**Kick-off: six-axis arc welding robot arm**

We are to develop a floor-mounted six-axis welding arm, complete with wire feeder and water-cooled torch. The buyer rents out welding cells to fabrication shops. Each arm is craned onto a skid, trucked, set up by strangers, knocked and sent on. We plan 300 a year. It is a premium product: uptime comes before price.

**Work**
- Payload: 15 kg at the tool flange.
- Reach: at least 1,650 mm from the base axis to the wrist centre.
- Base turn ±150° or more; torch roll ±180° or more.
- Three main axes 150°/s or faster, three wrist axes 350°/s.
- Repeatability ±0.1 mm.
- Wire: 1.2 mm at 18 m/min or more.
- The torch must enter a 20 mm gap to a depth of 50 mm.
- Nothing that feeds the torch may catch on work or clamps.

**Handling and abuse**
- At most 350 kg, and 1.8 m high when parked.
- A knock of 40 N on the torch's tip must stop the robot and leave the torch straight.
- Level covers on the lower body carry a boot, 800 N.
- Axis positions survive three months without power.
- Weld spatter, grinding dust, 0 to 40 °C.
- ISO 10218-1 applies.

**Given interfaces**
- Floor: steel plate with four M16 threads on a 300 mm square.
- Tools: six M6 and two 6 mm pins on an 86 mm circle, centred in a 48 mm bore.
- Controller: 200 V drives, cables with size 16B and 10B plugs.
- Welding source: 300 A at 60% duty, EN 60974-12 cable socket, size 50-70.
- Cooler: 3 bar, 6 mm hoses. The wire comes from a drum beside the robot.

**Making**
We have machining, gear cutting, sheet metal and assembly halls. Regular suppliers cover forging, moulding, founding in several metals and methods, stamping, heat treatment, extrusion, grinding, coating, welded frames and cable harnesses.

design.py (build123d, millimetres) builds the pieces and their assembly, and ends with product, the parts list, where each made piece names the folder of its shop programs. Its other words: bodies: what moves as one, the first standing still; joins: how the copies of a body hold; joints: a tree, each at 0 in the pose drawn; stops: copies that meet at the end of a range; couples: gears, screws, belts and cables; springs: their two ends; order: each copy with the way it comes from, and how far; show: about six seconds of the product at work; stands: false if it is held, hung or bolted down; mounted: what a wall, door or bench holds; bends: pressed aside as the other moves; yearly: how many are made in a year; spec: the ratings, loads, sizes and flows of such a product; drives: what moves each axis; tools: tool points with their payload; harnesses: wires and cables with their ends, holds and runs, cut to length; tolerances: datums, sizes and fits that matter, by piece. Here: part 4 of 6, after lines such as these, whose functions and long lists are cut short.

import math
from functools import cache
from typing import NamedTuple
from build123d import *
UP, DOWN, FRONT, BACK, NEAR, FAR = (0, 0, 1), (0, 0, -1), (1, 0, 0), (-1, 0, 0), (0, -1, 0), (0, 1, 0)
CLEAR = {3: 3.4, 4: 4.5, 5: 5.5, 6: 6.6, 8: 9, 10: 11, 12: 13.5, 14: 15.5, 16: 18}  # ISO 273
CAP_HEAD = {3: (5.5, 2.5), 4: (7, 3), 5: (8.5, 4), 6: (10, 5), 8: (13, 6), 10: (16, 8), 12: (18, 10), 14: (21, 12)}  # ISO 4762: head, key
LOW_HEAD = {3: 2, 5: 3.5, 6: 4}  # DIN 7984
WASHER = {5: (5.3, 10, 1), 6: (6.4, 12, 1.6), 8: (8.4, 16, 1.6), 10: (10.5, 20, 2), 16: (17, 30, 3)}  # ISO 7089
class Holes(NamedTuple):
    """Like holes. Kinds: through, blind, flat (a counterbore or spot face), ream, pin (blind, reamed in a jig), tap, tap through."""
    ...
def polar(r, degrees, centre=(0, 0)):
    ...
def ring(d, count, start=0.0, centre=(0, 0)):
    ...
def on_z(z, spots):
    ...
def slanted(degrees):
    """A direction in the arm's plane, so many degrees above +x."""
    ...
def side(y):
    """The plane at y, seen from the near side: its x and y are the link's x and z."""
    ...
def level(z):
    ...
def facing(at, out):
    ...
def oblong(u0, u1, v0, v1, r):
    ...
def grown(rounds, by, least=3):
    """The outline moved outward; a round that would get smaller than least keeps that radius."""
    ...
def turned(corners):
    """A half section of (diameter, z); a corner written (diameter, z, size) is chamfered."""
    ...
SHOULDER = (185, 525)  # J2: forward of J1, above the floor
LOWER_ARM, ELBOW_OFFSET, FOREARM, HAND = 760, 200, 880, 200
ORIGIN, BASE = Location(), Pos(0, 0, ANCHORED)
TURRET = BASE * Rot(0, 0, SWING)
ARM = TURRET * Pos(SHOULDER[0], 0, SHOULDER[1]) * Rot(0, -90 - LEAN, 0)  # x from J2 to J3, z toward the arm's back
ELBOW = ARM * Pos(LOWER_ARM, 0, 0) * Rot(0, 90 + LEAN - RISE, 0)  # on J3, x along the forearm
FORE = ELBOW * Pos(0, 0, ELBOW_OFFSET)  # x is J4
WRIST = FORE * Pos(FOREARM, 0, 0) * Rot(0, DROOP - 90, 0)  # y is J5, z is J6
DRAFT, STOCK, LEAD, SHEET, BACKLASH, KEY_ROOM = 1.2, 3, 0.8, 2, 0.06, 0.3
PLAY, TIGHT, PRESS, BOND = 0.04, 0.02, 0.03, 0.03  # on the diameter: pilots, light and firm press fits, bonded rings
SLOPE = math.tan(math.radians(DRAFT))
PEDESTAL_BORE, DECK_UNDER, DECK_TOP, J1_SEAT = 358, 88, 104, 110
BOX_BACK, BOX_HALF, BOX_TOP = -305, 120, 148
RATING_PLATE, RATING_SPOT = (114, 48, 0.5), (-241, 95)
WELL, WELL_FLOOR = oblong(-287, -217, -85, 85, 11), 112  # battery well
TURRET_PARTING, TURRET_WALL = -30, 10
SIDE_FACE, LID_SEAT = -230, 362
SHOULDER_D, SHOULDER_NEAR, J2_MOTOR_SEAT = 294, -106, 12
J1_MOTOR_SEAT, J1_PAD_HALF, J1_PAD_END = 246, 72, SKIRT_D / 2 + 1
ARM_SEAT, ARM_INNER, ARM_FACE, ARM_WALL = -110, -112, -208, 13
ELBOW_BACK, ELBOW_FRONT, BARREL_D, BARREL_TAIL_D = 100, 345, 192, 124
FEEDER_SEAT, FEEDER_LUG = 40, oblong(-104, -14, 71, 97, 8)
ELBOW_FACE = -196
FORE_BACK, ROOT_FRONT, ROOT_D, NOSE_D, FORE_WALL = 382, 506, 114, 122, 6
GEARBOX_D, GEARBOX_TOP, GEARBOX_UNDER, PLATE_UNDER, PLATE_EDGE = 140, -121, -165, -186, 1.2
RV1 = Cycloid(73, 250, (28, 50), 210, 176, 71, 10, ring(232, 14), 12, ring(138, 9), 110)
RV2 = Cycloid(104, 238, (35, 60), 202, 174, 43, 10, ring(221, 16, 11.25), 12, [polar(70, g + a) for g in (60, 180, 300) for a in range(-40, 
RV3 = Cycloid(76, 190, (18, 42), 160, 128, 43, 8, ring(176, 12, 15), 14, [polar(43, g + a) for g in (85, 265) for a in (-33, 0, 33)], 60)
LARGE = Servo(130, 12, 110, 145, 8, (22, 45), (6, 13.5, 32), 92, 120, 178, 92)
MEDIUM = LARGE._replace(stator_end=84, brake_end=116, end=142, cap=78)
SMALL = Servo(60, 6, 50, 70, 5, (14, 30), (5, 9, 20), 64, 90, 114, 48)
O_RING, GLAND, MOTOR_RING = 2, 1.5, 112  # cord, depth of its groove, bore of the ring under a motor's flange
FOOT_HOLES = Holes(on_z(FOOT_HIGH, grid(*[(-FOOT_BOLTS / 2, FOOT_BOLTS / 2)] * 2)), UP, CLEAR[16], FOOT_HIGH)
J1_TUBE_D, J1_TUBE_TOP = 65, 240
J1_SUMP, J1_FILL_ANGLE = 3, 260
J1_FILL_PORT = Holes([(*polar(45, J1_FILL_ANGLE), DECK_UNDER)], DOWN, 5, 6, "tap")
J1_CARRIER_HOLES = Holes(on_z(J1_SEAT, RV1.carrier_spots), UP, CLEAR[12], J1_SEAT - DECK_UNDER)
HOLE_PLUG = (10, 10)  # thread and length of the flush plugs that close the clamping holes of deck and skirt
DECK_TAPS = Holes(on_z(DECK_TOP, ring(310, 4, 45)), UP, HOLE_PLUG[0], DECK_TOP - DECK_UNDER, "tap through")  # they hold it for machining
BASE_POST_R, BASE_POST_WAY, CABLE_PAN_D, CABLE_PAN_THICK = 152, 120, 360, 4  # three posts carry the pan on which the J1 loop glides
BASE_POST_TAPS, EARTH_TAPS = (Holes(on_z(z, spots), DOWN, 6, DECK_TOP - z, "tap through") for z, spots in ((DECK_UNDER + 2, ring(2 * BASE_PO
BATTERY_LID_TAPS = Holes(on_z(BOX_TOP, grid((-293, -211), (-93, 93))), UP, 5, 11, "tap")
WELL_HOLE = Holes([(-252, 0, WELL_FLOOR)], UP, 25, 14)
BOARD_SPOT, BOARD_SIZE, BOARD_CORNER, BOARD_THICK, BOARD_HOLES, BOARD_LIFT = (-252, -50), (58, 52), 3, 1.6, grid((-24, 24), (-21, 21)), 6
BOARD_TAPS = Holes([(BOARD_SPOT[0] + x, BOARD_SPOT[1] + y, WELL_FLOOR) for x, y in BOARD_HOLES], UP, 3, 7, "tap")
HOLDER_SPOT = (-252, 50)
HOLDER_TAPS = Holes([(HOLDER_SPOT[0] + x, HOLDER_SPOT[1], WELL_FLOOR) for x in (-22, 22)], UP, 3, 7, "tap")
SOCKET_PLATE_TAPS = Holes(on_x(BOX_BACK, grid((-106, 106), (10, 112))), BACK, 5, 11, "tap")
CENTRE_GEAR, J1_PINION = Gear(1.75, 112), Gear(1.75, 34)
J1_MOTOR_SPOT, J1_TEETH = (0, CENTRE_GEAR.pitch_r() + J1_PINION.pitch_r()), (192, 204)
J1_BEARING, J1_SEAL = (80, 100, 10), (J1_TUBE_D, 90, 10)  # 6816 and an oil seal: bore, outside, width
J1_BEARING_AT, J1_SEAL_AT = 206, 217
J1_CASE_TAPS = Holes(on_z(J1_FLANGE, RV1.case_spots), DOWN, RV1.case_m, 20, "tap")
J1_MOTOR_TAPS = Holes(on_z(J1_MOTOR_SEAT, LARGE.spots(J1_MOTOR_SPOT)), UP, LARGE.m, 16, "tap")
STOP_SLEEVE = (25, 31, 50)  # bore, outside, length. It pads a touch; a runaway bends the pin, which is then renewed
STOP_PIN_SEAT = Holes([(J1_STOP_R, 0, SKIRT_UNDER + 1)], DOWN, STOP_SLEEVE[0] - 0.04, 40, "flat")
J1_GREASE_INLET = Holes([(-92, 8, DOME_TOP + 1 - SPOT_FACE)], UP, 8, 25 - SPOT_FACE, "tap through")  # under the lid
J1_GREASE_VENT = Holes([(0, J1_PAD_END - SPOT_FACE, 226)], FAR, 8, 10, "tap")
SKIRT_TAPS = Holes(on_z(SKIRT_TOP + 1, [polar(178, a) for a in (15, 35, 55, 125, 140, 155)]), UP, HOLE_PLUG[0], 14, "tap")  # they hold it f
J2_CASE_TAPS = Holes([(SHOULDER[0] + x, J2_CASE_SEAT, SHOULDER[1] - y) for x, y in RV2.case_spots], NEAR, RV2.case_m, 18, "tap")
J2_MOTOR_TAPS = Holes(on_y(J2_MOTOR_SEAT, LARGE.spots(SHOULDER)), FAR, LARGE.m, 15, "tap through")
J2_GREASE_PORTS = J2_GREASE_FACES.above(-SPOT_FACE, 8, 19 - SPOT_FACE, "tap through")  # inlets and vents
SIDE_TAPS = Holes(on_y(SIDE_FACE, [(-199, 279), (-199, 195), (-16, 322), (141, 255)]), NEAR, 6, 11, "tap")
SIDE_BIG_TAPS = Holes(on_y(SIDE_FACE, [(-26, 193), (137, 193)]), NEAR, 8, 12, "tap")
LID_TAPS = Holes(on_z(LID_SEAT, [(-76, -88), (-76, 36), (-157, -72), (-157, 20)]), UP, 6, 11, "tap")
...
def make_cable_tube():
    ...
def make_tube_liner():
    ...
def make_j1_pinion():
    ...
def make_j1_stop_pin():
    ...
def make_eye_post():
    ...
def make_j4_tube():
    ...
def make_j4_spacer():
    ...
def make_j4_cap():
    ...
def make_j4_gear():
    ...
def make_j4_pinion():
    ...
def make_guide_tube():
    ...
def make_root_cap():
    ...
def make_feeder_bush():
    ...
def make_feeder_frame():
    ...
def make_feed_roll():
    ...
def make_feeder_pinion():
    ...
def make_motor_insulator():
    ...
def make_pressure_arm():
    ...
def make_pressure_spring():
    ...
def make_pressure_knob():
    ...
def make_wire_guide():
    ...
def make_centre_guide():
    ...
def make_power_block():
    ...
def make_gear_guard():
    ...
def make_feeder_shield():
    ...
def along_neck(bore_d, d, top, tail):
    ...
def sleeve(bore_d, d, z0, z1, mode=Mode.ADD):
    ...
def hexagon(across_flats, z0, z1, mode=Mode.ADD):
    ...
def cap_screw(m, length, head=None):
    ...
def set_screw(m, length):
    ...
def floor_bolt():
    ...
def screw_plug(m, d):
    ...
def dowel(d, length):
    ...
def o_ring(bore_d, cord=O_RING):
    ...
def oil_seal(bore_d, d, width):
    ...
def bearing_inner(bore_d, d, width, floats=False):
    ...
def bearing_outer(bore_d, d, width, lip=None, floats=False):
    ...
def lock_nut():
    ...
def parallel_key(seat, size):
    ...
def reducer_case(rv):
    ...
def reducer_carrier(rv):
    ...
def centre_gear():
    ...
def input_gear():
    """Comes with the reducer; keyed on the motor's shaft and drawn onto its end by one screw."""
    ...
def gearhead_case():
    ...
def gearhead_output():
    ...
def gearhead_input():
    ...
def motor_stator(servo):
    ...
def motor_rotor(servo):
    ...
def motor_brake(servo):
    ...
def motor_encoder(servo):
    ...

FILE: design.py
def pulley_d(count):
    return count * BELT_PITCH / math.pi - 1.14


def pulley_rim(count, belt):
    """A toothed, flanged rim for the belt that runs between two heights."""
    low, high, d = belt[0] - 0.5, belt[1] + 0.5, pulley_d(count)
    sleeve(0, d, low, high)
    add([Solid.make_cylinder(1.55, high - low, Plane((*spot, low))) for spot in ring(d - 1.2, count)], mode=Mode.SUBTRACT)
    for z in (low - 0.8, high):
        sleeve(0, d + 5, z, z + 0.8)


def motor_pulley(count, belt, tap):
    shoulder = MOTOR_FLOOR - 4.6
    with BuildPart() as pulley:
        pulley_rim(count, belt)
        sleeve(0, 28, belt[1], shoulder)
        sleeve(0, SMALL.shaft[0], belt[0] - 2, shoulder, Mode.SUBTRACT)
        keyway(SMALL.key[0], SMALL.key[1] + KEY_ROOM, belt[0] - 2, shoulder)
        drill(tap)
    return pulley.part


def j5_pulley():
    web = J5_SEAT + WAVE_SHAFT[2]
    with BuildPart() as pulley:
        pulley_rim(J5_PULLEYS[1], J5_BELT)
        spun([(0, web + 10), (WAVE_SHAFT[0] + PLAY, web + 10), (WAVE_SHAFT[0] + PLAY, web), (28.5, web), (28.5, web - 5), (44, web - 5), (44, web - 15), (0, web - 15)], mode=Mode.SUBTRACT)
        drill(Holes([(x, y, web) for x, y, _ in WAVE_IN_TAPS.spots], UP, CLEAR[3], 5))
    return pulley.part


def j6_pulley():
    with BuildPart() as pulley:
        pulley_rim(J6_PULLEYS[1], J6_BELT)
        sleeve(0, 13, J6_BELT[1], QUILL_END - BEARING_LIP[1])
        sleeve(0, 18, J6_BELT[1], QUILL_END - BEARING_LIP[1] - 1)
        sleeve(0, SHAFT_D + 0.02, J6_BELT[0] - 2, QUILL_END, Mode.SUBTRACT)
        keyway(J6_KEY[1], J6_KEY_AT[0] + J6_KEY[2] + KEY_ROOM + 0.1, J6_BELT[0] - 2, QUILL_END)
        drill(J6_PULLEY_TAP)
    return pulley.part


def timing_belt(spot, counts, belt):
    wheels = [(*spot, pulley_d(counts[0]) / 2), (FOREARM, 0, pulley_d(counts[1]) / 2)]
    with BuildPart() as part:
        prism(side(belt[1]), grown(wheels, BELT_THICK), belt[1] - belt[0])
        prism(side(belt[1]), wheels, belt[1] - belt[0], Mode.SUBTRACT)
    return part.part


def mitre_gear():
    """The apex of its pitch cone is the origin, and it lies toward -z."""
    m, r, toe = MITRE.module, MITRE.pitch_r(), 0.72
    heel = lambda height: (r + height * math.sqrt(0.5), height * math.sqrt(0.5) - r)
    (tip_r, tip_z), (root_r, root_z) = heel(m), heel(-1.4 * m)
    widths = [(-1.2 * m, 0.42 * m), (-0.6 * m, 0.64 * m), (0, 0.82 * m), (0.6 * m, 1.12 * m), (1.3 * m, 1.52 * m)]
    gap = [Vector(*polar(heel(h)[0], hand * math.degrees(w / heel(h)[0])), heel(h)[1]) for hand in (1, -1) for h, w in widths[::hand]]
    gap = [p * (r * 2 / (p.X - p.Z)) for p in gap]
    cutter = Solid.make_loft([Wire.make_polygon([p * f for p in gap]) for f in (0.65, 1.05)], True)
    with BuildPart() as gear:
        spun([(SHAFT_D + 0.02, -MITRE_BACK), (13, -MITRE_BACK), (13, 1 - MITRE_BACK), (MITRE_HUB, 1 - MITRE_BACK), (MITRE_HUB, root_z), (2 * root_r, root_z), (2 * tip_r, tip_z), (2 * tip_r * toe, tip_z * toe), (2 * root_r * toe, root_z * toe), (SHAFT_D + 0.02, root_z * toe)])
        add([Rot(0, 0, 360 * (k + 0.5) / MITRE.teeth) * cutter for k in range(MITRE.teeth)], mode=Mode.SUBTRACT)
        drill(MITRE_HOLE)
    return gear.part


def buffer(high):
    return turned_piece([(CLEAR[8], 0), (BUFFER_D, 0), (BUFFER_D - 2, high, 4), (15, high), (15, BUFFER_GRIP), (CLEAR[8], BUFFER_GRIP)])


def spacer(bore_d, d, length):
    with BuildPart() as part:
        sleeve(bore_d, d, 0, length)
    return part.part


def grommet(bore_d, hole, wall):
    """Its outer lip lies on z = 0."""
    return turned_piece([(bore_d, 3), (hole + 6, 3, 1.5), (hole + 6, 0), (hole + 0.3, 0), (hole + 0.3, -wall), (bore_d, -wall)])


def guide_bush():
    d, wall, _ = GUIDE_TUBE
    return turned_piece([(36, -4, 1.8), (d, -4, 1), (d, 0), (d - 2 * wall + 1, 0), (d - 2 * wall + 1, 12), (38, 12)])


def eye_bolt():
    with BuildPart() as eye:
        spun([(0, -17), (10, -17), (10, 0), (25, 0), (25, 4), (14, 9), (0, 9)])
        with Locations(Location((0, 0, 24), (90, 0, 0))):
            Torus(16.5, 4)
    return eye.part


def panel_socket(size):
    half = size.screws / 2 + 5
    with BuildPart() as socket:
        prism(level(-SOCKET_FLANGE), oblong(-half, half, -21.5, 21.5, 4), SOCKET_FLANGE)
        prism(level(-SOCKET_HIGH), grown(size.window(), 3), SOCKET_HIGH)
        prism(level(-SOCKET_HIGH), grown(size.window(), -0.5), SOCKET_HIGH, Mode.SUBTRACT)
        add(socket_insert(size), mode=Mode.SUBTRACT)
        drill(Holes(on_z(0, size.holes()), UP, CLEAR[4], SOCKET_FLANGE))
    return socket.part


def socket_insert(size):
    with BuildPart() as insert:
        prism(level(16 - SOCKET_HIGH), grown(size.window(), -0.5), SOCKET_BACK + SOCKET_HIGH - 16)
        prism(level(16 - SOCKET_HIGH), grown(size.window(), 1), 2)
    return insert.part


def bulkhead(m, flats, bore_d, stud):
    with BuildPart() as fitting:
        sleeve(0, m, -26, stud)
        hexagon(flats, -12, 0)
        sleeve(0, bore_d, -26, stud, Mode.SUBTRACT)
    return fitting.part


def grease_nipple():
    """A bulkhead fitting with a 6.5 head to DIN 71412."""
    m = GREASE_NIPPLE[0]
    with BuildPart() as nipple:
        spun([(0, -16), (4, -16), (6.5, -13.5), (6.5, -12.5), (4.5, -11), (4.5, -10), (7, -8), (m, -8), (m, SOCKET_BACK), (0, SOCKET_BACK)])
        hexagon(16, -8, 0)
        spun([(0, -16), (2, -16), (2, -8), (4, -8), (4, SOCKET_BACK), (0, SOCKET_BACK)], mode=Mode.SUBTRACT)
    return nipple.part


def panel_plug():
    (pin_d, pin), (collar_d, collar), m = INLET_PIN, INLET_FACE, WELD_INLET[0]
    with BuildPart() as plug:
        spun(turned([(0, -collar - pin), (pin_d, -collar - pin, 1), (pin_d, -collar), (collar_d, -collar, 0.5), (collar_d, 0), (m, 0), (m, INLET_STUD, 0.5), (0, INLET_STUD)]))
        keyway(4.5, pin_d / 2 + 2, 2 - collar - pin, 7 - collar - pin, Mode.ADD)
        block((INLET_FLAT, m), (-m, m), (0, INLET_STUD), Mode.SUBTRACT)
        drill(INLET_TAP)
    return plug.part


def inlet_bush():
    bore_d, mouth, front, back = WELD_INLET[0] + 0.2, INLET_FACE[0] + 0.2, 0.5 - INLET_WALL - INLET_FACE[1], SOCKET_PLATE_THICK + INLET_WALL - 0.5
    with BuildPart() as bush:
        spun(turned([(bore_d, back), (INLET_SPIGOT, back, 0.5), (INLET_SPIGOT, 0), (INLET_COLLAR, 0), (INLET_COLLAR, front, 1), (mouth, front), (mouth, -INLET_WALL), (bore_d, -INLET_WALL)]))
        block((INLET_FLAT + 0.1, bore_d / 2 + 1), (-5, 5), (-INLET_WALL, back))
        block((INLET_SPIGOT / 2 - 1, INLET_NOSE[1]), (-INLET_NOSE[0] / 2, INLET_NOSE[0] / 2), (0, SOCKET_PLATE_THICK - 0.5))
    return bush.part


def thin_nut(m, flats):
    with BuildPart() as nut:
        hexagon(flats, 0, m / 2)
        spun([(m, 0), (flats, 0), (flats + m / 2, m / 4), (flats, m / 2), (m, m / 2)], mode=Mode.INTERSECT)
    return nut.part


def tie_post(length):
    with BuildPart() as post:
        spun(turned([(0, -8), (6, -8, 0.6), (6, 0), (0, 0)]))
        hexagon(10, 0, length)
        rod((0, 0, length), DOWN, 6, POST_SOCKET, Mode.SUBTRACT)
    return post.part


def battery_holder():
    with BuildPart() as holder:
        block((-17, 17), (-28, 28), (0, 13))
        block((-26, 26), (-5, 5), (0, 3))
        for x in CELL_ROWS:
            block((x - 7.2, x + 7.2), (-CELL[1] / 2, CELL[1] / 2), (CELL_HIGH, 13), Mode.SUBTRACT)
            rod((x, -CELL[1] / 2, CELL_HIGH), FAR, 14.4, CELL[1], Mode.SUBTRACT)
            for s in (-1, 1):
                block((x + 6.1 * s, x + 7.2 * s), (-8, 8), (12.8, 15))
                block((x + 7.2 * s, x + 8.2 * s), (-8, 8), (12.8, 15))
        drill(Holes([(x - HOLDER_SPOT[0], 0, 3) for x, *_ in HOLDER_TAPS.spots], UP, CLEAR[3], 3))
    return holder.part


def cell():
    return turned_piece(turned([(0, 0), (CELL[0], 0, 0.4), (CELL[0], CELL[1] - 1.2, 0.4), (5.1, CELL[1] - 1.2), (5.1, CELL[1]), (0, CELL[1])]))

def pin_socket():
    """The room for a power pin, with its slit and clamp screw."""
    wide, deep = PIN_SLIT
    with BuildPart() as room:
        spun([(0, 0), (PIN_D + 2, 0), (PIN_D, -1.5), (PIN_D, -PIN_LONG - 2), (0, -PIN_LONG - 2)])
        block((0, 40), (-wide / 2, wide / 2), (0, deep))
        block((0, 40), (-20, 0), (deep, deep + wide))
        for seat, d, length in ((0, PIN_CLAMP_TAP.d, -20), (0, CLEAR[PIN_CLAMP_TAP.d], 20), (PIN_CLAMP_GRIP, 9, 20)):
            rod(PIN_CLAMP_TAP.seats(seat)[0].position, NEAR if length > 0 else FAR, d, abs(length))
    return room.part


def feeder_motor():
    d, length = FEED_MOTOR
    with BuildPart() as case:
        spun(turned([(0, -3), (FEED_PILOT - PLAY, -3, 0.5), (FEED_PILOT - PLAY, 0), (d, 0, 0.5), (d, length - 30, 1), (d - 6, length - 30), (d - 6, length, 3), (0, length)]))
        sleeve(0, FEED_SHAFT[0] + PLAY, -3, 2, Mode.SUBTRACT)
        sleeve(0, 24.06, 1.95, 30.05, Mode.SUBTRACT)
        rod(FEED_MOTOR_PLUG, BACK, 22, 12)
        drill(FEED_MOTOR_TAPS)
    return case.part


def feeder_motor_shaft():
    d, length = FEED_SHAFT
    with BuildPart() as shaft:
        spun(turned([(0, -length), (d - 0.02, -length, 0.5), (d - 0.02, 2), (24, 2), (24, 30), (0, 30)]))
        keyway(FEED_KEY[0] - 0.02, FEED_KEY[1], 1 - length, 1 - length + FEED_KEY[2], Mode.ADD)
    return shaft.part


def shoulder_screw(d, length, m, threaded):
    """Its shoulder seats on z = 0."""
    head, key = CAP_HEAD[d][0], m / 2 + 1
    with BuildPart() as screw:
        spun(turned([(0, -threaded), (m, -threaded, 0.6), (m, 0), (d - PLAY, 0), (d - PLAY, length), (head, length), (head, length + 0.7 * d, 0.6), (0, length + 0.7 * d)]))
        hexagon(key, length + 0.3 * d, length + d, Mode.SUBTRACT)
    return screw.part


def screw_sleeve():
    shank, collar, high = SCREW_SLEEVE
    return turned_piece([(5.1, 0.5 - SLEEVE_LONG), (shank, 0.5 - SLEEVE_LONG), (shank, 0), (collar, 0), (collar, high), (5.1, high)])


def water_coupling():
    """The cooler's two hoses plug into its side, and the torch's leave by the barbs."""
    (front, y, top), near, socket = WATER_PORTS[0], FEEDER[1][0], FEED_FRONT - 2
    with BuildPart() as coupling:
        prism(Plane.YZ.offset(socket - 8), [(y, z, 7) for *_, z in WATER_PORTS], front - socket + 2)
        prism(side(near), oblong(FEED_FRONT, FEEDER[0][1], COUPLING_TAPS.spots[0][2] - 5, top, 3), 4)
        for port in WATER_PORTS:
            rod(port, BACK, 7, 8)
            rod((socket, *port[1:]), NEAR, 12, 14)
            rod(port, BACK, 4, front - socket, Mode.SUBTRACT)
            rod((socket, y + 3, port[2]), NEAR, 6, 17, Mode.SUBTRACT)
        drill(COUPLING_TAPS.clearance(4))
    return coupling.part


def hose_nipple():
    with BuildPart() as nipple:
        spun([(3, -ELBOW_STUD), (5, -ELBOW_STUD), (5, 0), (7, 0), (7, BARB[0]), (3, BARB[0])])
        hexagon(8, 0, 5)
        sleeve(0, 3, 0, 5, Mode.SUBTRACT)
    return nipple.part


def gas_valve():
    with BuildPart() as valve:
        block((-26, 26), (-12, 12), (0, 4))
        prism(Plane.XY, oblong(-14, 14, -15, 15, 3), 50)
        drill(Holes([(x - VALVE_SPOT[0], 0, 4) for x, *_ in VALVE_TAPS.spots], UP, CLEAR[4], 4))
    return valve.part


def ball(d, mode=Mode.ADD):
    with Locations((0, 0, SENSOR_PIVOT)):
        Sphere(d / 2, mode=mode)


def shock_sensor():
    with BuildPart() as body:
        spun([(STEM_D, SENSOR_TOP), (SENSOR_D, SENSOR_TOP), (SENSOR_D - 1, -266), (43, SENSOR_MOUTH), (STEM_D, SENSOR_MOUTH)])
        ball(SENSOR_BALL + 0.06, Mode.SUBTRACT)
        drill(SENSOR_TAPS)
    return body.part


def sensor_socket():
    with BuildPart() as socket:
        spun(turned([(TORCH_BORE, SENSOR_STEM), (STEM_D, SENSOR_STEM, 1), (STEM_D, SENSOR_PIVOT), (TORCH_BORE, SENSOR_PIVOT)]))
        ball(SENSOR_BALL + 0.06, Mode.SUBTRACT)
        add(SENSOR_SOCKET * pin_socket(), mode=Mode.SUBTRACT)
        sleeve(0, PIN_D + 4, SENSOR_STEM - PIN_LONG - 3, SENSOR_STEM + PIN_GALLERY[2], Mode.SUBTRACT)
    return socket.part


def sensor_conductor():
    wide, top = TORCH_SLIT
    with BuildPart() as core:
        ball(SENSOR_BALL)
        spun([(0, SENSOR_PIVOT), (SENSOR_NECK, SENSOR_PIVOT), (SENSOR_NECK, SENSOR_WAIST), (37, SENSOR_WAIST), (37, SENSOR_UNDER), (0, SENSOR_UNDER)])
        spun([(0, SENSOR_TOP), (TORCH_BORE, SENSOR_TOP), (TORCH_BORE, TORCH_SOCKET), (TORCH_SHANK, TORCH_SOCKET), (TORCH_SHANK, SENSOR_UNDER + 0.5), (TORCH_SHANK + 1, SENSOR_UNDER), (0, SENSOR_UNDER)], mode=Mode.SUBTRACT)
        block((0, 20), (-wide / 2, wide / 2), (SENSOR_UNDER, top), Mode.SUBTRACT)
        block((0, 20), (-20, 20), (top - wide, top), Mode.SUBTRACT)
        block((-13.5, 0), (-(TORCH_PIN[0] + TIGHT) / 2, (TORCH_PIN[0] + TIGHT) / 2), (SENSOR_UNDER, SENSOR_UNDER + 7), Mode.SUBTRACT)
        drill(TORCH_CLAMP_TAP, TORCH_CLAMP_TAP.clearance(TORCH_CLAMP_GRIP), TORCH_CLAMP_TAP.above(TORCH_CLAMP_GRIP + 5, 9.5, 5, "flat"))
    return core.part


def cable_lug():
    bore_d, d, start, end = LUG_BARREL
    with BuildPart() as lug:
        block((WASHER[INLET_TAP.d][0] / 2 + 1, start + 2), (-d / 2, d / 2), (0, LUG_THICK))
        sleeve(WASHER[INLET_TAP.d][0], LUG_PALM, 0, LUG_THICK)
        rod((start, 0, d / 2 + 0.2), FRONT, d, end - start)
        rod((start + 2, 0, d / 2 + 0.2), FRONT, bore_d, end, Mode.SUBTRACT)
    return lug.part


def pin_cover():
    """Shrunk onto the crimp, the leads and the gas hose, it keeps pull and twist off the strands."""
    d, _, start, end = CRIMP
    inside = [(d - 0.4, start), (d - 0.4, end), (CABLE_D - 0.4, end + 4), (CABLE_D - 0.4, PIN_COVER_END)]
    return turned_piece([*inside, *((size + 3.4, z) for size, z in reversed(inside))])


def blanking_plug(hole):
    return turned_piece([(0, -7), (hole - 0.5, -7), (hole + 0.3, -5), (hole + 0.3, 0), (hole + 2, 0), (hole + 2, 1), (0, 1)])


def potting():
    with BuildPart() as plug:
        rod((0, 0, 0), UP, *POTTING)
    return plug.part


def neck_sleeve():
    with BuildPart() as sleeving:
        along_neck(NECK_D, NECK_SLEEVE, TORCH_SHOULDER[1], HOLDER_BACK)
    return sleeving.part


def nozzle_insulator():
    return turned_piece(ORIFICE)


def neck_liner():
    """Leads the wire from the cable's liner, which it meets in the power pin's nose, to the contact tip. Its nipple lies between torch and sensor, and has two flats for the gas."""
    with BuildPart() as liner:
        spun([(LINER[1] - 0.5, 0.9), (12, 0.9), (12, 0), (TORCH_BORE - 0.1, 0), (TORCH_BORE - 0.1, -8), (LINER[1] - 0.5, -8)], Pos(0, 0, TORCH_TOP))
        block((-2.2, 2.2), (-8, 8), (TORCH_TOP - 9, TORCH_TOP + 2), Mode.INTERSECT)
        along_neck(*LINER, SENSOR_STEM - PIN_LONG + 5, HOLDER_TAP.spots[0][2] - TIP_THREAD)
    return liner.part


def contact_tip():
    return turned_piece(turned([(1.3, -TIP_THREAD), (6, -TIP_THREAD, 0.6), (6, 0), (8, 0), (8, 8), (4, CONTACT_TIP, 0.5), (1.3, CONTACT_TIP)]))


def hose_elbow():
    """Screws in toward -z; its barb points to +x."""
    with BuildPart() as elbow:
        spun([(0, -ELBOW_STUD), (5, -ELBOW_STUD), (5, 0), (9, 0), (9, 10, 1), (0, 10)])
        rod((0, 0, BARB[1]), FRONT, 7, BARB[0])
        rod((0, 0, -5), UP, 2.5, 12, Mode.SUBTRACT)
        rod((0, 0, BARB[1]), FRONT, 2.4, BARB[0], Mode.SUBTRACT)
    return elbow.part


# ================================================================ places
def spin(degrees):
    return Rot(0, 0, degrees)


def barb_place(port, way):
    return Plane(port.spots[0], way, port.out).location


J1_CASE, J1_CARRIER = TURRET * Pos(0, 0, J1_SEAT), BASE * Pos(0, 0, J1_SEAT)
J2_CASE, J2_CARRIER = TURRET * across(*SHOULDER, ARM_SEAT), ARM * across(0, 0, ARM_SEAT)
J3_CASE, J3_CARRIER = ELBOW * across(0, 0, ARM_SEAT), ARM * across(LOWER_ARM, 0, ARM_SEAT)
J4_AXIS, GEARHEAD = FORE * along(0), ELBOW * along(GEARHEAD_FACE, J4_MOTOR_Z)
J5_AXIS, J5_HEAD, WAVE_SEAT = FORE * across(FOREARM, 0), WRIST * across(0, 0), Pos(0, 0, J5_SEAT)
J5_DRIVE, J6_DRIVE = (FORE * across(*spot) * spin(180) for spot in (J5_MOTOR_SPOT, J6_MOTOR_SPOT))
LARGE_MOTORS = [TURRET * Pos(*J1_MOTOR_SPOT, J1_MOTOR_SEAT) * spin(180), TURRET * across(*SHOULDER, J2_MOTOR_SEAT)]
MEDIUM_MOTOR = ELBOW * across(0, 0, J3_MOTOR_SEAT) * spin(90)
SMALL_MOTORS = [GEARHEAD * Pos(0, 0, -GEARHEAD_LONG) * Rot(180, 0, 0) * spin(-90), *(drive * Pos(0, 0, MOTOR_FLOOR) for drive in (J5_DRIVE, J6_DRIVE))]
J1_MESH, J4_MESH = spin(CENTRE_GEAR.mate(0, J1_PINION, 90) - 180), spin(J4_GEAR.mate(0, J4_PINION, 0))
J1_PINION_PLACE = LARGE_MOTORS[0] * Pos(0, 0, J1_TEETH[0] - 1 - J1_MOTOR_SEAT) * J1_MESH
J4_PINION_PLACE = ELBOW * along(J4_PINION_AT, J4_MOTOR_Z) * J4_MESH
CROSS_AXIS, SIDE_AXIS, IDLER_AXIS = J5_HEAD * spin(8.5 * 360 / MITRE.teeth), WRIST * Pos(0, SIDE_SHAFT_Y) * spin(-90), WRIST * Pos(*IDLER_SPOT)
MITRES = [CROSS_AXIS * Pos(0, 0, SIDE_SHAFT_Y), SIDE_AXIS]
WHEEL_MESH = spin(SIDE_PINION.mate(0, IDLER_WHEEL, math.degrees(math.atan2(IDLER_SPOT[1] - SIDE_SHAFT_Y, IDLER_SPOT[0]))))
SHAFT_BEARINGS = [CROSS_AXIS * Pos(0, 0, QUILL_END - BEARING_LIP[1]), *(mitre * Pos(0, 0, -MITRE_BACK) * Rot(180, 0, 0) for mitre in MITRES), SIDE_AXIS * Pos(0, 0, GEAR_CEILING - BEARING_LIP[1])]
IDLER_FOOT, IDLER_HEAD = IDLER_AXIS * Pos(0, 0, GEARBOX_UNDER - FOOT_BEARING[2]), IDLER_AXIS * Pos(0, 0, IDLER_SHOULDER)
PANEL = BASE * Plane.YZ.offset(BOX_BACK - SOCKET_PLATE_THICK).location
INLET = PANEL * Pos(*WELD_INLET[1], -INLET_WALL)
RATING_PLACE = BASE * Plane((RATING_SPOT[0], (RATING_SPOT[1] + STOCK) * SLOPE - BOX_HALF - 2, RATING_SPOT[1]), FRONT, (0, -1, SLOPE)).location
CLAMPS = [TURRET * TURRET_CLAMP, *(ARM * place for place in ARM_CLAMPS), ELBOW * ELBOW_CLAMP]
ELBOWS = [WRIST * TIP * barb_place(port, DOWN) for port in JACKET_PORTS]
GREASE_ELBOW = BASE * barb_place(J1_FILL_PORT, (*polar(1, J1_FILL_ANGLE), 0))
FEED_SPINDLE = ELBOW * across(*FEED_AXIS)
FEED_DRIVE = FEED_SPINDLE * Pos(0, 0, FEEDER[1][1] + MOTOR_BOARD)
FEED_ROLLS = [ELBOW * across(x, z) * spin(FEED_PINION.mate(0, FEED_WHEEL, toward)) for (x, _, z), toward in zip(ROLL_TAPS.spots, (180, 0))]
LEVERS = [ELBOW * Plane((x, 0, z), tail, out).location for (x, _, z), tail, out in zip(LEVER_TAPS.spots, (BACK, FRONT), (FAR, NEAR))]
PRESSURE_ROLLS = [lever * Pos(*LEVER_NIP, -PRESSURE_ROLL[2] / 2) for lever in LEVERS]
SPRING_SEATS = [ELBOW * Pos(*spot, FEED_TOP) for spot in paired(KNOB_REACH, 0)]
PIN_SEATS = [ELBOW * FEEDER_SOCKET, WRIST * SENSOR_SOCKET]
LUG_SEATS = [frame * Plane(tap.spots[0], out, tap.out).location * Pos(0, 0, k * LUG_THICK)  # stacked under one bolt, and fanned out
             for frame, tap, ways in ((INLET, INLET_TAP, [(*polar(1, a), 0) for a in (260, 215, 170)]), (ELBOW, FEEDER_TERMINAL_TAP, [slanted(a) for a in (-70, -25, 20)])) for k, out in enumerate(ways)]
VENTS = [(TURRET, J2_GREASE_PORTS), (TURRET, J1_GREASE_INLET), (TURRET, J1_GREASE_VENT), (ELBOW, J3_GREASE_PORTS), (ELBOW, J4_GREASE_PORT), (GEARHEAD, J4_BRACKET_DRAIN), *((WRIST, vent) for vent in WRIST_VENTS)]


class Screws(NamedTuple):
    """Socket screws or studs in a pattern of taps. grip: from the tap's mouth to the head's seat, or to the top of a set screw or stud."""

    body: str
    frames: list
    taps: Holes
    grip: float
    length: int
    standard: str = "ISO4762"

    def places(self):
        return [frame * seat for frame in self.frames for seat in self.taps.seats(self.grip)]

    def shape(self):
        if self.standard == "DIN976":
            return turned_piece(turned([(0, -self.length), (self.taps.d, -self.length, 0.6), (self.taps.d, 0, 0.6), (0, 0)]))
        return set_screw(self.taps.d, self.length) if self.standard == "ISO4026" else cap_screw(self.taps.d, self.length, LOW_HEAD[self.taps.d] if self.standard == "DIN7984" else None)


def grub(body, frame, tap, reach, length):
    """A set screw whose tip bears at that reach from the axis."""
    return Screws(body, [frame], tap, reach + length - math.hypot(*tap.spots[0][:2]), length, "ISO4026")


SCREWS = {
    "Socket plate screw": Screws("base", [BASE], SOCKET_PLATE_TAPS, SOCKET_PLATE_THICK, 12),
    "Socket screw": Screws("base", [PANEL], SOCKET_TAPS, SOCKET_FLANGE, 8),
    "Inlet lug screw": Screws("base", [INLET], INLET_TAP, len(LUGS) * LUG_THICK + WASHER[10][2], 20),
    "Battery lid screw": Screws("base", [BASE], BATTERY_LID_TAPS, SHEET, 10),
    "Board screw": Screws("base", [BASE], BOARD_TAPS, BOARD_LIFT + BOARD_THICK, 12),
    "Battery holder screw": Screws("base", [BASE], HOLDER_TAPS, 3, 8),
    "Earth screw": Screws("base", [BASE], EARTH_TAPS, 1, 12),
    "Cable pan screw": Screws("base", [BASE], CABLE_PAN_TAPS, CABLE_PAN_THICK, 12, "DIN7984"),
    "J1 carrier screw": Screws("base", [J1_CARRIER], RV1.taps(), J1_CARRIER_HOLES.depth, 40),
    "J1 case screw": Screws("turret", [TURRET], J1_CASE_TAPS, RV1.grip(), 35),
    "J1 motor screw": Screws("turret", [TURRET], J1_MOTOR_TAPS, LARGE.flange, 25),
    "J2 case screw": Screws("turret", [TURRET], J2_CASE_TAPS, RV2.grip(), 40),
    "J2 motor screw": Screws("turret", [TURRET], J2_MOTOR_TAPS, LARGE.flange, 25),
    "Turret cover screw": Screws("turret", [TURRET], SIDE_TAPS, SHEET, 10),
    "Turret cover bolt": Screws("turret", [TURRET], SIDE_BIG_TAPS, SHEET, 12),
    "Turret clamp screw": Screws("turret", CLAMPS[:1], CLAMP_WIDE, SHEET, 8),
    "Turret pinch screw": Screws("turret", CLAMPS[:1], CLAMP_PINCH, PINCH_GRIP, 25),
    "Turret lid screw": Screws("turret", [TURRET], LID_TAPS, SHEET, 10),
    "Front buffer screw": Screws("turret", [TURRET], FRONT_BUFFER_TAP, BUFFER_GRIP, 16),
    "Rear buffer screw": Screws("turret", [TURRET], REAR_BUFFER_TAP, BUFFER_GRIP, 16),
    "J1 pinion screw": grub("J1 rotor", J1_PINION_PLACE, J1_PINION_TAP, LARGE.key[1], 8),
    "J2 input screw": Screws("J2 rotor", LARGE_MOTORS[1:], ROTOR_TAP, INPUT_GEAR_END - LARGE.shaft[1], 65),
    "J2 hub screw": Screws("lower arm", [J2_CARRIER], RV2.taps(), J2_HUB_HOLES.depth, 55),
    "J3 hub screw": Screws("lower arm", [J3_CARRIER], RV3.taps(), J3_HUB_HOLES.depth, 35),
    "Arm earth screw": Screws("lower arm", [ARM], ARM_EARTH_TAP, 1, 10),
    "Harness cover screw": Screws("lower arm", [ARM], ARM_COVER_TAPS, SHEET, 12),
    "Arm clamp screw": Screws("lower arm", CLAMPS[1:3], CLAMP_NARROW, SHEET, 8),
    "Arm pinch screw": Screws("lower arm", CLAMPS[1:3], CLAMP_PINCH, PINCH_GRIP, 25),
    "J3 case screw": Screws("elbow", [ELBOW], J3_CASE_TAPS, RV3.grip(), 40),
    "J3 motor screw": Screws("elbow", [ELBOW], J3_MOTOR_TAPS, MEDIUM.flange, 25),
    "J3 input screw": Screws("J3 rotor", [MEDIUM_MOTOR], ROTOR_TAP, INPUT_GEAR_END - MEDIUM.shaft[1], 65),
    "J4 cap screw": Screws("elbow", [ELBOW], J4_CAP_TAPS, J4_CAP_THICK, 25),
    "J4 bracket screw": Screws("elbow", [ELBOW], J4_PAD_TAPS, J4_MESH_SHIM + J4_BRACKET_HOLES.depth, 55),
    "J4 motor screw": Screws("elbow", [GEARHEAD], J4_BRACKET_TAPS, GEARHEAD_LONG + SMALL.flange, 65),
    "J4 cover screw": Screws("elbow", [ELBOW], BAY_FLAT_TAPS, SHEET, 10),
    "J4 cover front screw": Screws("elbow", [ELBOW], BAY_RAMP_TAPS, SHEET, 10),
    "Elbow cover screw": Screws("elbow", [ELBOW], ELBOW_COVER_TAPS, SHEET, 12),
    "Elbow clamp screw": Screws("elbow", CLAMPS[3:], CLAMP_WIDE, SHEET, 8),
    "Elbow pinch screw": Screws("elbow", CLAMPS[3:], CLAMP_PINCH, PINCH_GRIP, 25),
    "Elbow buffer screw": Screws("elbow", [ELBOW], ELBOW_BUFFER_TAP, BUFFER_GRIP, 16),
    "Upper buffer screw": Screws("elbow", [ELBOW], UPPER_BUFFER_TAP, BUFFER_GRIP, 16),
    "Feeder bracket screw": Screws("elbow", [ELBOW], FEEDER_LUG_TAPS, BRACKET_THICK + WASHER[8][2], 20),
    "Feeder screw": Screws("elbow", [ELBOW], FEEDER_TAPS, INSULATOR + BRACKET_THICK + BUSH_COLLAR + WASHER[6][2], 25),
    "Feeder sole screw": Screws("elbow", [ELBOW], FEEDER_SOLE_TAPS, INSULATOR, 10),
    "Valve screw": Screws("elbow", [ELBOW], VALVE_TAPS, 4, 8),
    "Feeder lug screw": Screws("elbow", [ELBOW], FEEDER_TERMINAL_TAP, len(LUGS) * LUG_THICK + WASHER[10][2], 20),

    "Feeder clamp screw": Screws("elbow", [ELBOW], PIN_SCREW_TAP, ELBOW_OFFSET + (PIN_D - PLAY) / 2 + 20 - POWER_BLOCK[2][1], 20, "ISO4026"),
    "Feeder motor screw": Screws("elbow", [FEED_DRIVE], FEED_MOTOR_TAPS, SLEEVE_LONG + SCREW_SLEEVE[2], 16),
    "Centre guide screw": Screws("elbow", [ELBOW], CENTRE_GUIDE_TAPS, CENTRE_GUIDE_HOLES.depth, 20),
    "Power block screw": Screws("elbow", [ELBOW], POWER_BLOCK_TAPS, FEED_PLATE, 20),
    "Pressure stud": Screws("elbow", [ELBOW], STUD_TAPS[0]._replace(spots=[tap.spots[0] for tap in STUD_TAPS]), 45, 55, "DIN976"),
    "Gear guard screw": Screws("elbow", [ELBOW], GEAR_GUARD_TAPS, SHEET, 8),
    "Coupling screw": Screws("elbow", [ELBOW], COUPLING_TAPS, 4, 10),
    "Shield screw": Screws("elbow", [ELBOW], SHIELD_TAPS, INSULATOR, 10),
    "Feeder pinion screw": grub("wire feed", FEED_SPINDLE, FEED_PINION_TAP, FEED_KEY[1], 5),
    "J4 pinion screw": grub("J4 pinion", J4_PINION_PLACE, J4_PINION_TAP, GEARHEAD_KEY[1], 6),
    "Forearm screw": Screws("forearm", [J4_AXIS], J4_TUBE_TAPS, ROOT_HOLES.depth, 20),
    "Root cap screw": Screws("forearm", [FORE], ROOT_CAP_TAPS, ROOT_CAP_THICK, 10),
    "Guide tube screw": grub("forearm", J4_AXIS * Pos(0, 0, ROOT_FRONT), COLLAR_TAP, GUIDE_TUBE[0] / 2, 8),
    "Motor plate screw": Screws("forearm", [FORE], MOTOR_FLOOR_TAPS, MOTOR_PLATE[2] + WASHER[5][2], 14),
    "Wrist motor screw": Screws("forearm", [place * Pos(0, 0, -MOTOR_PLATE[2]) * spin(180) for place in SMALL_MOTORS[1:]], MOTOR_PLATE_TAPS, SMALL.flange, 12),
    "J5 case screw": Screws("forearm", [FORE], NOSE_TAPS, WAVE_CASE, 25),
    "Forearm cover screw": Screws("forearm", [FORE], FORE_COVER_TAPS, FORE_COVER_GRIP, 16),
    "J5 motor pulley screw": grub("J5 rotor", J5_DRIVE, J5_MOTOR_PULLEY_TAP, SMALL.key[1], 8),
    "J6 motor pulley screw": grub("J6 rotor", J6_DRIVE, J6_MOTOR_PULLEY_TAP, SMALL.key[1], 5),
    "J5 pulley screw": Screws("J5 wave generator", [J5_AXIS * WAVE_SEAT], WAVE_IN_TAPS, 5, 10),
    "Wrist screw": Screws("wrist", [J5_HEAD * WAVE_SEAT], WAVE_OUT_TAPS, HEAD_HOLES.depth, 30),
    "Quill screw": Screws("wrist", [WRIST], QUILL_TAPS, QUILL_GRIP, 8, "DIN7984"),
    "Wrist plate screw": Screws("wrist", [WRIST], PLATE_TAPS, PLATE_THICK, 30),
    "J6 bearing screw": Screws("wrist", [WRIST], PLATE_BEARING_TAPS, 9, 16),
    "Wrist cap screw": Screws("wrist", [WRIST], WRIST_CAP_TAPS, WRIST_CAP_THICK, 8),
    "Cable guard screw": Screws("wrist", [WRIST], GUARD_TAPS, GUARD_THICK, 10),
    "J6 jack screw": grub("wrist", WRIST, JACK_TAP, CROSS_ROLLER[1] / 2, 8),
    "J6 pulley screw": grub("J6 cross shaft", CROSS_AXIS, J6_PULLEY_TAP, J6_KEY_AT[0] + J6_KEY[2], 10),
    "Ring gear screw": Screws("flange", [WRIST], FLANGE_GEAR_TAPS, RING_WEB - CROSS_ROLLER_AT, 45),
    "Torch mount screw": Screws("flange", [WRIST], FLANGE_TOOL_TAPS, MOUNT_GRIP, 12),
    "Insulator screw": Screws("flange", [WRIST], MOUNT_TAPS, INSULATOR_GRIP, 10, "DIN7984"),
    "Sensor screw": Screws("flange", [WRIST], SENSOR_TAPS, INSULATOR_GRIP, 10, "DIN7984"),
    "Sensor clamp screw": Screws("flange", PIN_SEATS[1:], PIN_CLAMP_TAP, PIN_CLAMP_GRIP, 20),
    "Torch clamp screw": Screws("torch", [WRIST], TORCH_CLAMP_TAP, TORCH_CLAMP_GRIP, 20),
    "Jacket screw": Screws("torch", [WRIST * TIP], JACKET_TAP, 0, 10),
}


def screws(name):
    return [place * SCREWS[name].shape() for place in SCREWS[name].places()]


def at_each(places, piece):
    return [place * piece for place in places]


def washers(name):
    size = WASHER[SCREWS[name].taps.d]
    return at_each([place * Pos(0, 0, -size[2]) for place in SCREWS[name].places()], spacer(*size))


def case_ring(rv):
    return Pos(0, 0, rv.flange[1] + 10)


def in_gland(gland):
    return Pos(0, 0, (gland[1] + gland[2]) / 2)


ON_FACE, UNDER_FLANGE = Pos(0, 0, GLAND / 2), Pos(0, 0, -GLAND / 2)  # an O-ring in its groove
BUFFERS = {"Front buffer screw": "Buffer-1", "Rear buffer screw": "Buffer-2", "Upper buffer screw": "Buffer-3", "Elbow buffer screw": "Elbow buffer-1"}
BUFFER_SEATS = [SCREWS[name].places()[0] * Pos(0, 0, -BUFFER_GRIP) for name in BUFFERS]

if __name__ == "__main__":
    assembly = Compound(children=[
        BASE * make_base(),  # Base
        RATING_PLACE * make_rating_plate(),  # Rating plate
        *at_each(FOOT_HOLES.placed(BASE).seats(WASHER[16][2]), floor_bolt()),  # Floor bolt
        *at_each(FOOT_HOLES.placed(BASE).seats(), spacer(*WASHER[16])),  # Floor washer
        BASE * make_cable_tube(),  # Cable tube
        BASE * Pos(0, 0, J1_TUBE_TOP) * make_tube_liner(),  # Tube liner
        PANEL * make_socket_plate(),  # Socket plate
        PANEL * Pos(POWER_SOCKET.spot) * panel_socket(POWER_SOCKET),  # Panel socket
        PANEL * Pos(POWER_SOCKET.spot) * socket_insert(POWER_SOCKET),  # Power insert
        PANEL * Pos(SIGNAL_SOCKET.spot) * panel_socket(SIGNAL_SOCKET),  # Signal socket
        PANEL * Pos(SIGNAL_SOCKET.spot) * socket_insert(SIGNAL_SOCKET),  # Signal insert
        PANEL * Pos(WELD_INLET[1]) * inlet_bush(),  # Inlet bush
        PANEL * Pos(*WELD_INLET[1], SOCKET_PLATE_THICK) * spacer(INLET_SPIGOT + 0.3, INLET_COLLAR, INLET_WALL),  # Inlet washer
        INLET * panel_plug(),  # Welding inlet
        *washers("Inlet lug screw") + washers("Feeder lug screw"),  # Lug washer
        *at_each(LUG_SEATS, cable_lug()),  # Cable lug
        PANEL * Pos(*WELD_INLET[1], SOCKET_PLATE_THICK + INLET_WALL) * thin_nut(WELD_INLET[0], 30),  # Welding inlet nut
        PANEL * Pos(GAS_INLET[1]) * bulkhead(GAS_INLET[0], 16, 4, SOCKET_BACK),  # Gas inlet
        PANEL * Pos(*GAS_INLET[1], SOCKET_PLATE_THICK) * thin_nut(GAS_INLET[0], 16),  # Gas inlet nut
        PANEL * Pos(GREASE_NIPPLE[1]) * grease_nipple(),  # Grease nipple
        PANEL * Pos(*GREASE_NIPPLE[1], SOCKET_PLATE_THICK) * thin_nut(GREASE_NIPPLE[0], 16),  # Grease nipple nut
        *at_each([*BASE_POST_TAPS.placed(BASE).seats(), TURRET * TURRET_POST_TAP.seats()[0], ELBOW * OUTER_POST_TAP.seats()[0], FORE * ROOT_POST_TAP.from_behind().seats()[0]], tie_post(LONG_POST)),  # Long tie post
        BASE * Pos(0, 0, CABLE_PAN_TAPS.spots[0][2] - CABLE_PAN_THICK) * make_cable_pan(),  # Cable pan
        ELBOW * ELBOW_POST_TAP.seats(-ELBOW_POST_TAP.depth)[0] * Rot(180, 0, 0) * tie_post(SHORT_POST),  # Short tie post
        BASE * Pos(0, 0, BOX_TOP) * make_battery_lid(),  # Battery lid
        BASE * Pos(*BOARD_SPOT, WELL_FLOOR + BOARD_LIFT) * make_battery_board(),  # Battery board
        *at_each(BOARD_TAPS.placed(BASE).seats(), spacer(3.2, 6, BOARD_LIFT)),  # Board spacer
        BASE * Pos(*HOLDER_SPOT, WELL_FLOOR) * battery_holder(),  # Battery holder
        *at_each([BASE * across(HOLDER_SPOT[0] + x, WELL_FLOOR + CELL_HIGH, HOLDER_SPOT[1] - CELL[1] / 2) for x in CELL_ROWS], cell()),  # Cell
        BASE * WELL_HOLE.seats()[0] * grommet(18, WELL_HOLE.d, 10),  # Well grommet
        J1_CARRIER * reducer_carrier(RV1),  # J1 reducer carrier
        *at_each([J1_CARRIER * ON_FACE, J2_CARRIER * ON_FACE], o_ring(RV1.face_ring)),  # Large face ring
        TURRET * make_turret(),  # Turret
        *at_each([*DECK_TAPS.placed(BASE).seats(), *(TURRET * seat for seat in SKIRT_TAPS.seats(-0.5))], set_screw(*HOLE_PLUG)),  # Hole plug
        J1_CASE * reducer_case(RV1),  # J1 reducer case
        J1_CASE * case_ring(RV1) * o_ring(RV1.pilot_d - 3),  # J1 case ring
        J1_CASE * centre_gear(),  # J1 centre gear
        TURRET * Pos(0, 0, J1_BEARING_AT) * bearing_inner(*J1_BEARING),  # J1 bearing inner
        TURRET * Pos(0, 0, J1_BEARING_AT) * bearing_outer(*J1_BEARING),  # J1 bearing outer
        TURRET * Pos(0, 0, J1_SEAL_AT) * oil_seal(*J1_SEAL),  # J1 oil seal
        TURRET * Pos(STOP_PIN_SEAT.spots[0]) * make_j1_stop_pin(),  # J1 stop pin
        TURRET * STOP_PIN_SEAT.seats()[0] * spacer(*STOP_SLEEVE),  # J1 dog
        *at_each([place * UNDER_FLANGE for place in (*LARGE_MOTORS, MEDIUM_MOTOR)], o_ring(MOTOR_RING)),  # Motor ring
        *at_each(LARGE_MOTORS, motor_stator(LARGE)),  # Large stator
        *at_each(LARGE_MOTORS, motor_brake(LARGE)),  # Large brake
        *at_each(LARGE_MOTORS, motor_encoder(LARGE)),  # Large encoder
        *at_each([LARGE_MOTORS[0] * J1_MESH, LARGE_MOTORS[1]], motor_rotor(LARGE)),  # Large rotor
        J1_PINION_PLACE * make_j1_pinion(),  # J1 pinion
        J2_CASE * reducer_case(RV2),  # J2 reducer case
        J2_CASE * case_ring(RV2) * o_ring(RV2.pilot_d - 3),  # J2 case ring
        J2_CARRIER * reducer_carrier(RV2),  # J2 reducer carrier
        LARGE_MOTORS[1] * input_gear(),  # J2 input gear
        *at_each([frame * seat for frame, ports in VENTS for seat in ports.seats()], screw_plug(8, 11)),  # Vent plug
        TURRET * side(SIDE_FACE).location * make_turret_cover(),  # Turret cover
        TURRET * Pos(0, 0, LID_SEAT) * make_turret_lid(),  # Turret lid
        TURRET * TURRET_GROMMET.seats(1)[0] * grommet(TURRET_BUNDLE, TURRET_GROMMET.d, TURRET_WALL),  # Turret grommet
        *at_each([place * CLAMP_FLAT.location for place in CLAMPS], make_conduit_clamp()),  # Conduit clamp
        *at_each([place * CLAMP_FLAT.location for place in CLAMPS], make_conduit_cap()),  # Conduit cap
        *at_each([place * Plane((CLAMP_BACK, 0, -CLAMP_AXIS), UP, FRONT).location for place in CLAMPS], make_harness_bush()),  # Harness bush
        *at_each(BUFFER_SEATS[:-1], buffer(BUFFER_HIGH)),  # Buffer
        BUFFER_SEATS[-1] * buffer(PAD_HIGH),  # Elbow buffer
        TURRET * EYE_TAP.seats()[0] * make_eye_post(),  # Eye post
        TURRET * EYE_TAP.seats(POST_HIGH)[0] * eye_bolt(),  # Eye bolt
        ARM * make_lower_arm(),  # Lower arm
        ARM * side(ARM_FACE).location * make_harness_cover(),  # Harness cover
        *at_each([ARM * tap.seats()[0] for tap in (J2_GREASE_TAP, J3_GREASE_TAP)], screw_plug(10, 14)),  # Grease plug
        J3_CARRIER * reducer_carrier(RV3),  # J3 reducer carrier
        J3_CARRIER * ON_FACE * o_ring(RV3.face_ring),  # J3 face ring
        J3_CASE * reducer_case(RV3),  # J3 reducer case
        J3_CASE * case_ring(RV3) * o_ring(RV3.pilot_d - 3),  # J3 case ring
        ELBOW * make_elbow_housing(),  # Elbow housing
        MEDIUM_MOTOR * motor_stator(MEDIUM),  # Medium stator
        MEDIUM_MOTOR * motor_brake(MEDIUM),  # Medium brake
        MEDIUM_MOTOR * motor_encoder(MEDIUM),  # Medium encoder
        MEDIUM_MOTOR * motor_rotor(MEDIUM),  # Medium rotor
        MEDIUM_MOTOR * input_gear(),  # J3 input gear
        ELBOW * side(ELBOW_FACE).location * make_elbow_cover(),  # Elbow cover
        ELBOW * make_j4_motor_cover(),  # J4 motor cover
        ELBOW * ELBOW_GROMMET.seats()[0] * grommet(ELBOW_BUNDLE, ELBOW_GROMMET.d, 10),  # Elbow grommet
        ELBOW * make_feeder_frame(),  # Feeder frame
        FEED_DRIVE * Pos(0, 0, -MOTOR_BOARD) * make_motor_insulator(),  # Motor insulator
        FEED_DRIVE * feeder_motor(),  # Feeder motor
        FEED_DRIVE * feeder_motor_shaft(),  # Feeder motor shaft
        *at_each([FEED_DRIVE * seat for seat in FEED_MOTOR_TAPS.seats(SLEEVE_LONG)], screw_sleeve()),  # Screw sleeve
        FEED_SPINDLE * make_feeder_pinion(),  # Feeder pinion
        *at_each(FEED_ROLLS, make_feed_roll()),  # Feed roll
        *at_each([roll * Pos(0, 0, (sum(ROLL_ENDS) - ROLL_BUSH[2]) / 2) for roll in FEED_ROLLS], spacer(ROLL_BUSH[0], ROLL_BUSH[1] + PRESS, ROLL_BUSH[2])),  # Roll bush
        *at_each([ELBOW * seat for seat in ROLL_TAPS.seats()], shoulder_screw(*ROLL_AXLE)),  # Roll axle
        *at_each(LEVERS, make_pressure_arm()),  # Pressure arm
        *at_each([ELBOW * seat for seat in LEVER_TAPS.seats()], shoulder_screw(*LEVER_AXLE)),  # Pressure arm axle
        *at_each(PRESSURE_ROLLS, bearing_inner(*PRESSURE_ROLL)),  # Pressure roll inner
        *at_each(PRESSURE_ROLLS, bearing_outer(*PRESSURE_ROLL)),  # Pressure roll outer
        *at_each([roll * Pos(0, 0, z) for roll in PRESSURE_ROLLS for z in (-ROLL_SHIM[2], PRESSURE_ROLL[2])], spacer(*ROLL_SHIM)),  # Roll shim
        *at_each([lever * Pos(*LEVER_NIP, -LEVER_AXLE[1] / 2) for lever in LEVERS], dowel(PRESSURE_ROLL[0], LEVER_AXLE[1])),  # Pressure roll pin
        *at_each(SPRING_SEATS, make_pressure_spring()),  # Pressure spring
        *at_each([seat * Pos(0, 0, KNOB_GAP) for seat in SPRING_SEATS], make_pressure_knob()),  # Pressure knob
        *at_each([ELBOW * seat.seats()[0] for seat in GUIDE_SEATS], make_wire_guide()),  # Wire guide
        ELBOW * Pos(FEED_CENTRE, 0, ELBOW_OFFSET) * make_centre_guide(),  # Centre guide
        ELBOW * make_power_block(),  # Power block
        ELBOW * GAS_PORT.seats()[0] * hose_nipple(),  # Gas nipple
        ELBOW * Plane.YZ.offset(FEEDER_NOSE).location * make_feeder_shield(),  # Feeder shield
        ELBOW * side(FEEDER[1][0]).location * make_gear_guard(),  # Gear guard
        ELBOW * water_coupling(),  # Water coupling
        ELBOW * side(FEEDER_SEAT).location * make_feeder_insulator(),  # Feeder insulator
        ELBOW * side(FEEDER_SEAT + BRACKET_THICK).location * make_feeder_bracket(),  # Feeder bracket
        ELBOW * Pos(0, 0, FEEDER[2][0] - INSULATOR) * make_feeder_sole(),  # Feeder sole
        *at_each([ELBOW * seat for seat in FEEDER_TAPS.seats(INSULATOR + BRACKET_THICK)], make_feeder_bush()),  # Feeder bush
        *washers("Feeder screw"),  # Feeder washer
        *washers("Feeder bracket screw"),  # Feeder bracket washer
        ELBOW * across(*VALVE_SPOT, FEEDER_SEAT + BRACKET_THICK) * gas_valve(),  # Gas valve
        *at_each(SMALL_MOTORS, motor_stator(SMALL)),  # Small stator
        *at_each(SMALL_MOTORS, motor_brake(SMALL)),  # Small brake
        *at_each(SMALL_MOTORS, motor_encoder(SMALL)),  # Small encoder
        *at_each(SMALL_MOTORS, motor_rotor(SMALL)),  # Small rotor
        GEARHEAD * make_j4_bracket(),  # J4 bracket
        GEARHEAD * Plane.YZ.offset(J4_BRACKET_JOINT - J4_MESH_SHIM).location * make_j4_mesh_shim(),  # J4 mesh shim

        GEARHEAD * Pos(0, 0, PINION_SEAL_AT + PINION_SEAL[2]) * Rot(180, 0, 0) * oil_seal(*PINION_SEAL),  # Pinion oil seal
        *at_each([ELBOW * seat for seat in J4_PAD_DOWELS.seats(0.5 - J4_PAD_DOWELS.depth)], dowel(4, 12)),  # Bracket dowel
        GEARHEAD * gearhead_case(),  # Gearhead case
        GEARHEAD * J4_MESH * gearhead_output(),  # Gearhead output
        SMALL_MOTORS[0] * gearhead_input(),  # Gearhead input
        J4_PINION_PLACE * make_j4_pinion(),  # J4 pinion
        J4_AXIS * make_j4_tube(),  # J4 tube
        J4_AXIS * make_j4_cap(),  # J4 cap
        J4_AXIS * in_gland(J4_CAP_GLAND) * o_ring(J4_CAP_GLAND[0]),  # J4 cap ring
        J4_AXIS * make_j4_gear(),  # J4 gear
        J4_AXIS * J4_KEY_PLANE.location * parallel_key(J4_KEY_SEAT, J4_KEY),  # J4 key
        J4_AXIS * make_j4_spacer(),  # J4 spacer
        J4_AXIS * Pos(0, 0, J4_TEETH[0] - J4_NUT[2]) * lock_nut(),  # J4 lock nut
        J4_AXIS * Pos(0, 0, J4_FRONT_AT) * bearing_inner(*J4_FRONT_BEARING),  # J4 front bearing inner
        J4_AXIS * Pos(0, 0, J4_FRONT_AT) * bearing_outer(*J4_FRONT_BEARING),  # J4 front bearing outer
        J4_AXIS * Pos(0, 0, J4_REAR_AT) * bearing_inner(*J4_REAR_BEARING),  # J4 rear bearing inner
        J4_AXIS * Pos(0, 0, J4_REAR_AT) * bearing_outer(*J4_REAR_BEARING),  # J4 rear bearing outer
        J4_AXIS * Pos(0, 0, J4_REAR_AT - J4_SHIM[2]) * spacer(*J4_SHIM),  # J4 shim
        J4_AXIS * Pos(0, 0, J4_FLANGE[0]) * oil_seal(*J4_SEAL),  # J4 oil seal
        J4_AXIS * Pos(0, 0, GUIDE_TUBE[2]) * make_guide_tube(),  # Guide tube
        J4_AXIS * Pos(0, 0, GUIDE_TUBE[2]) * guide_bush(),  # Guide bush
        FORE * facing((ELBOW_BACK - 2, 0, 0), BACK).location * grommet(GUIDE_TUBE[0] + 0.4, GUIDE_HOLE, 8),  # Guide grommet
        J4_AXIS * Pos(0, 0, ROOT_FRONT) * make_root_cap(),  # Root cap
        FORE * make_forearm(),  # Forearm
        FORE * make_forearm_cover(),  # Forearm cover
        *at_each(SCREWS["Wrist motor screw"].frames, make_motor_plate()),  # Motor plate
        *washers("Motor plate screw"),  # Motor plate washer
        J5_DRIVE * motor_pulley(J5_PULLEYS[0], J5_BELT, J5_MOTOR_PULLEY_TAP),  # J5 motor pulley
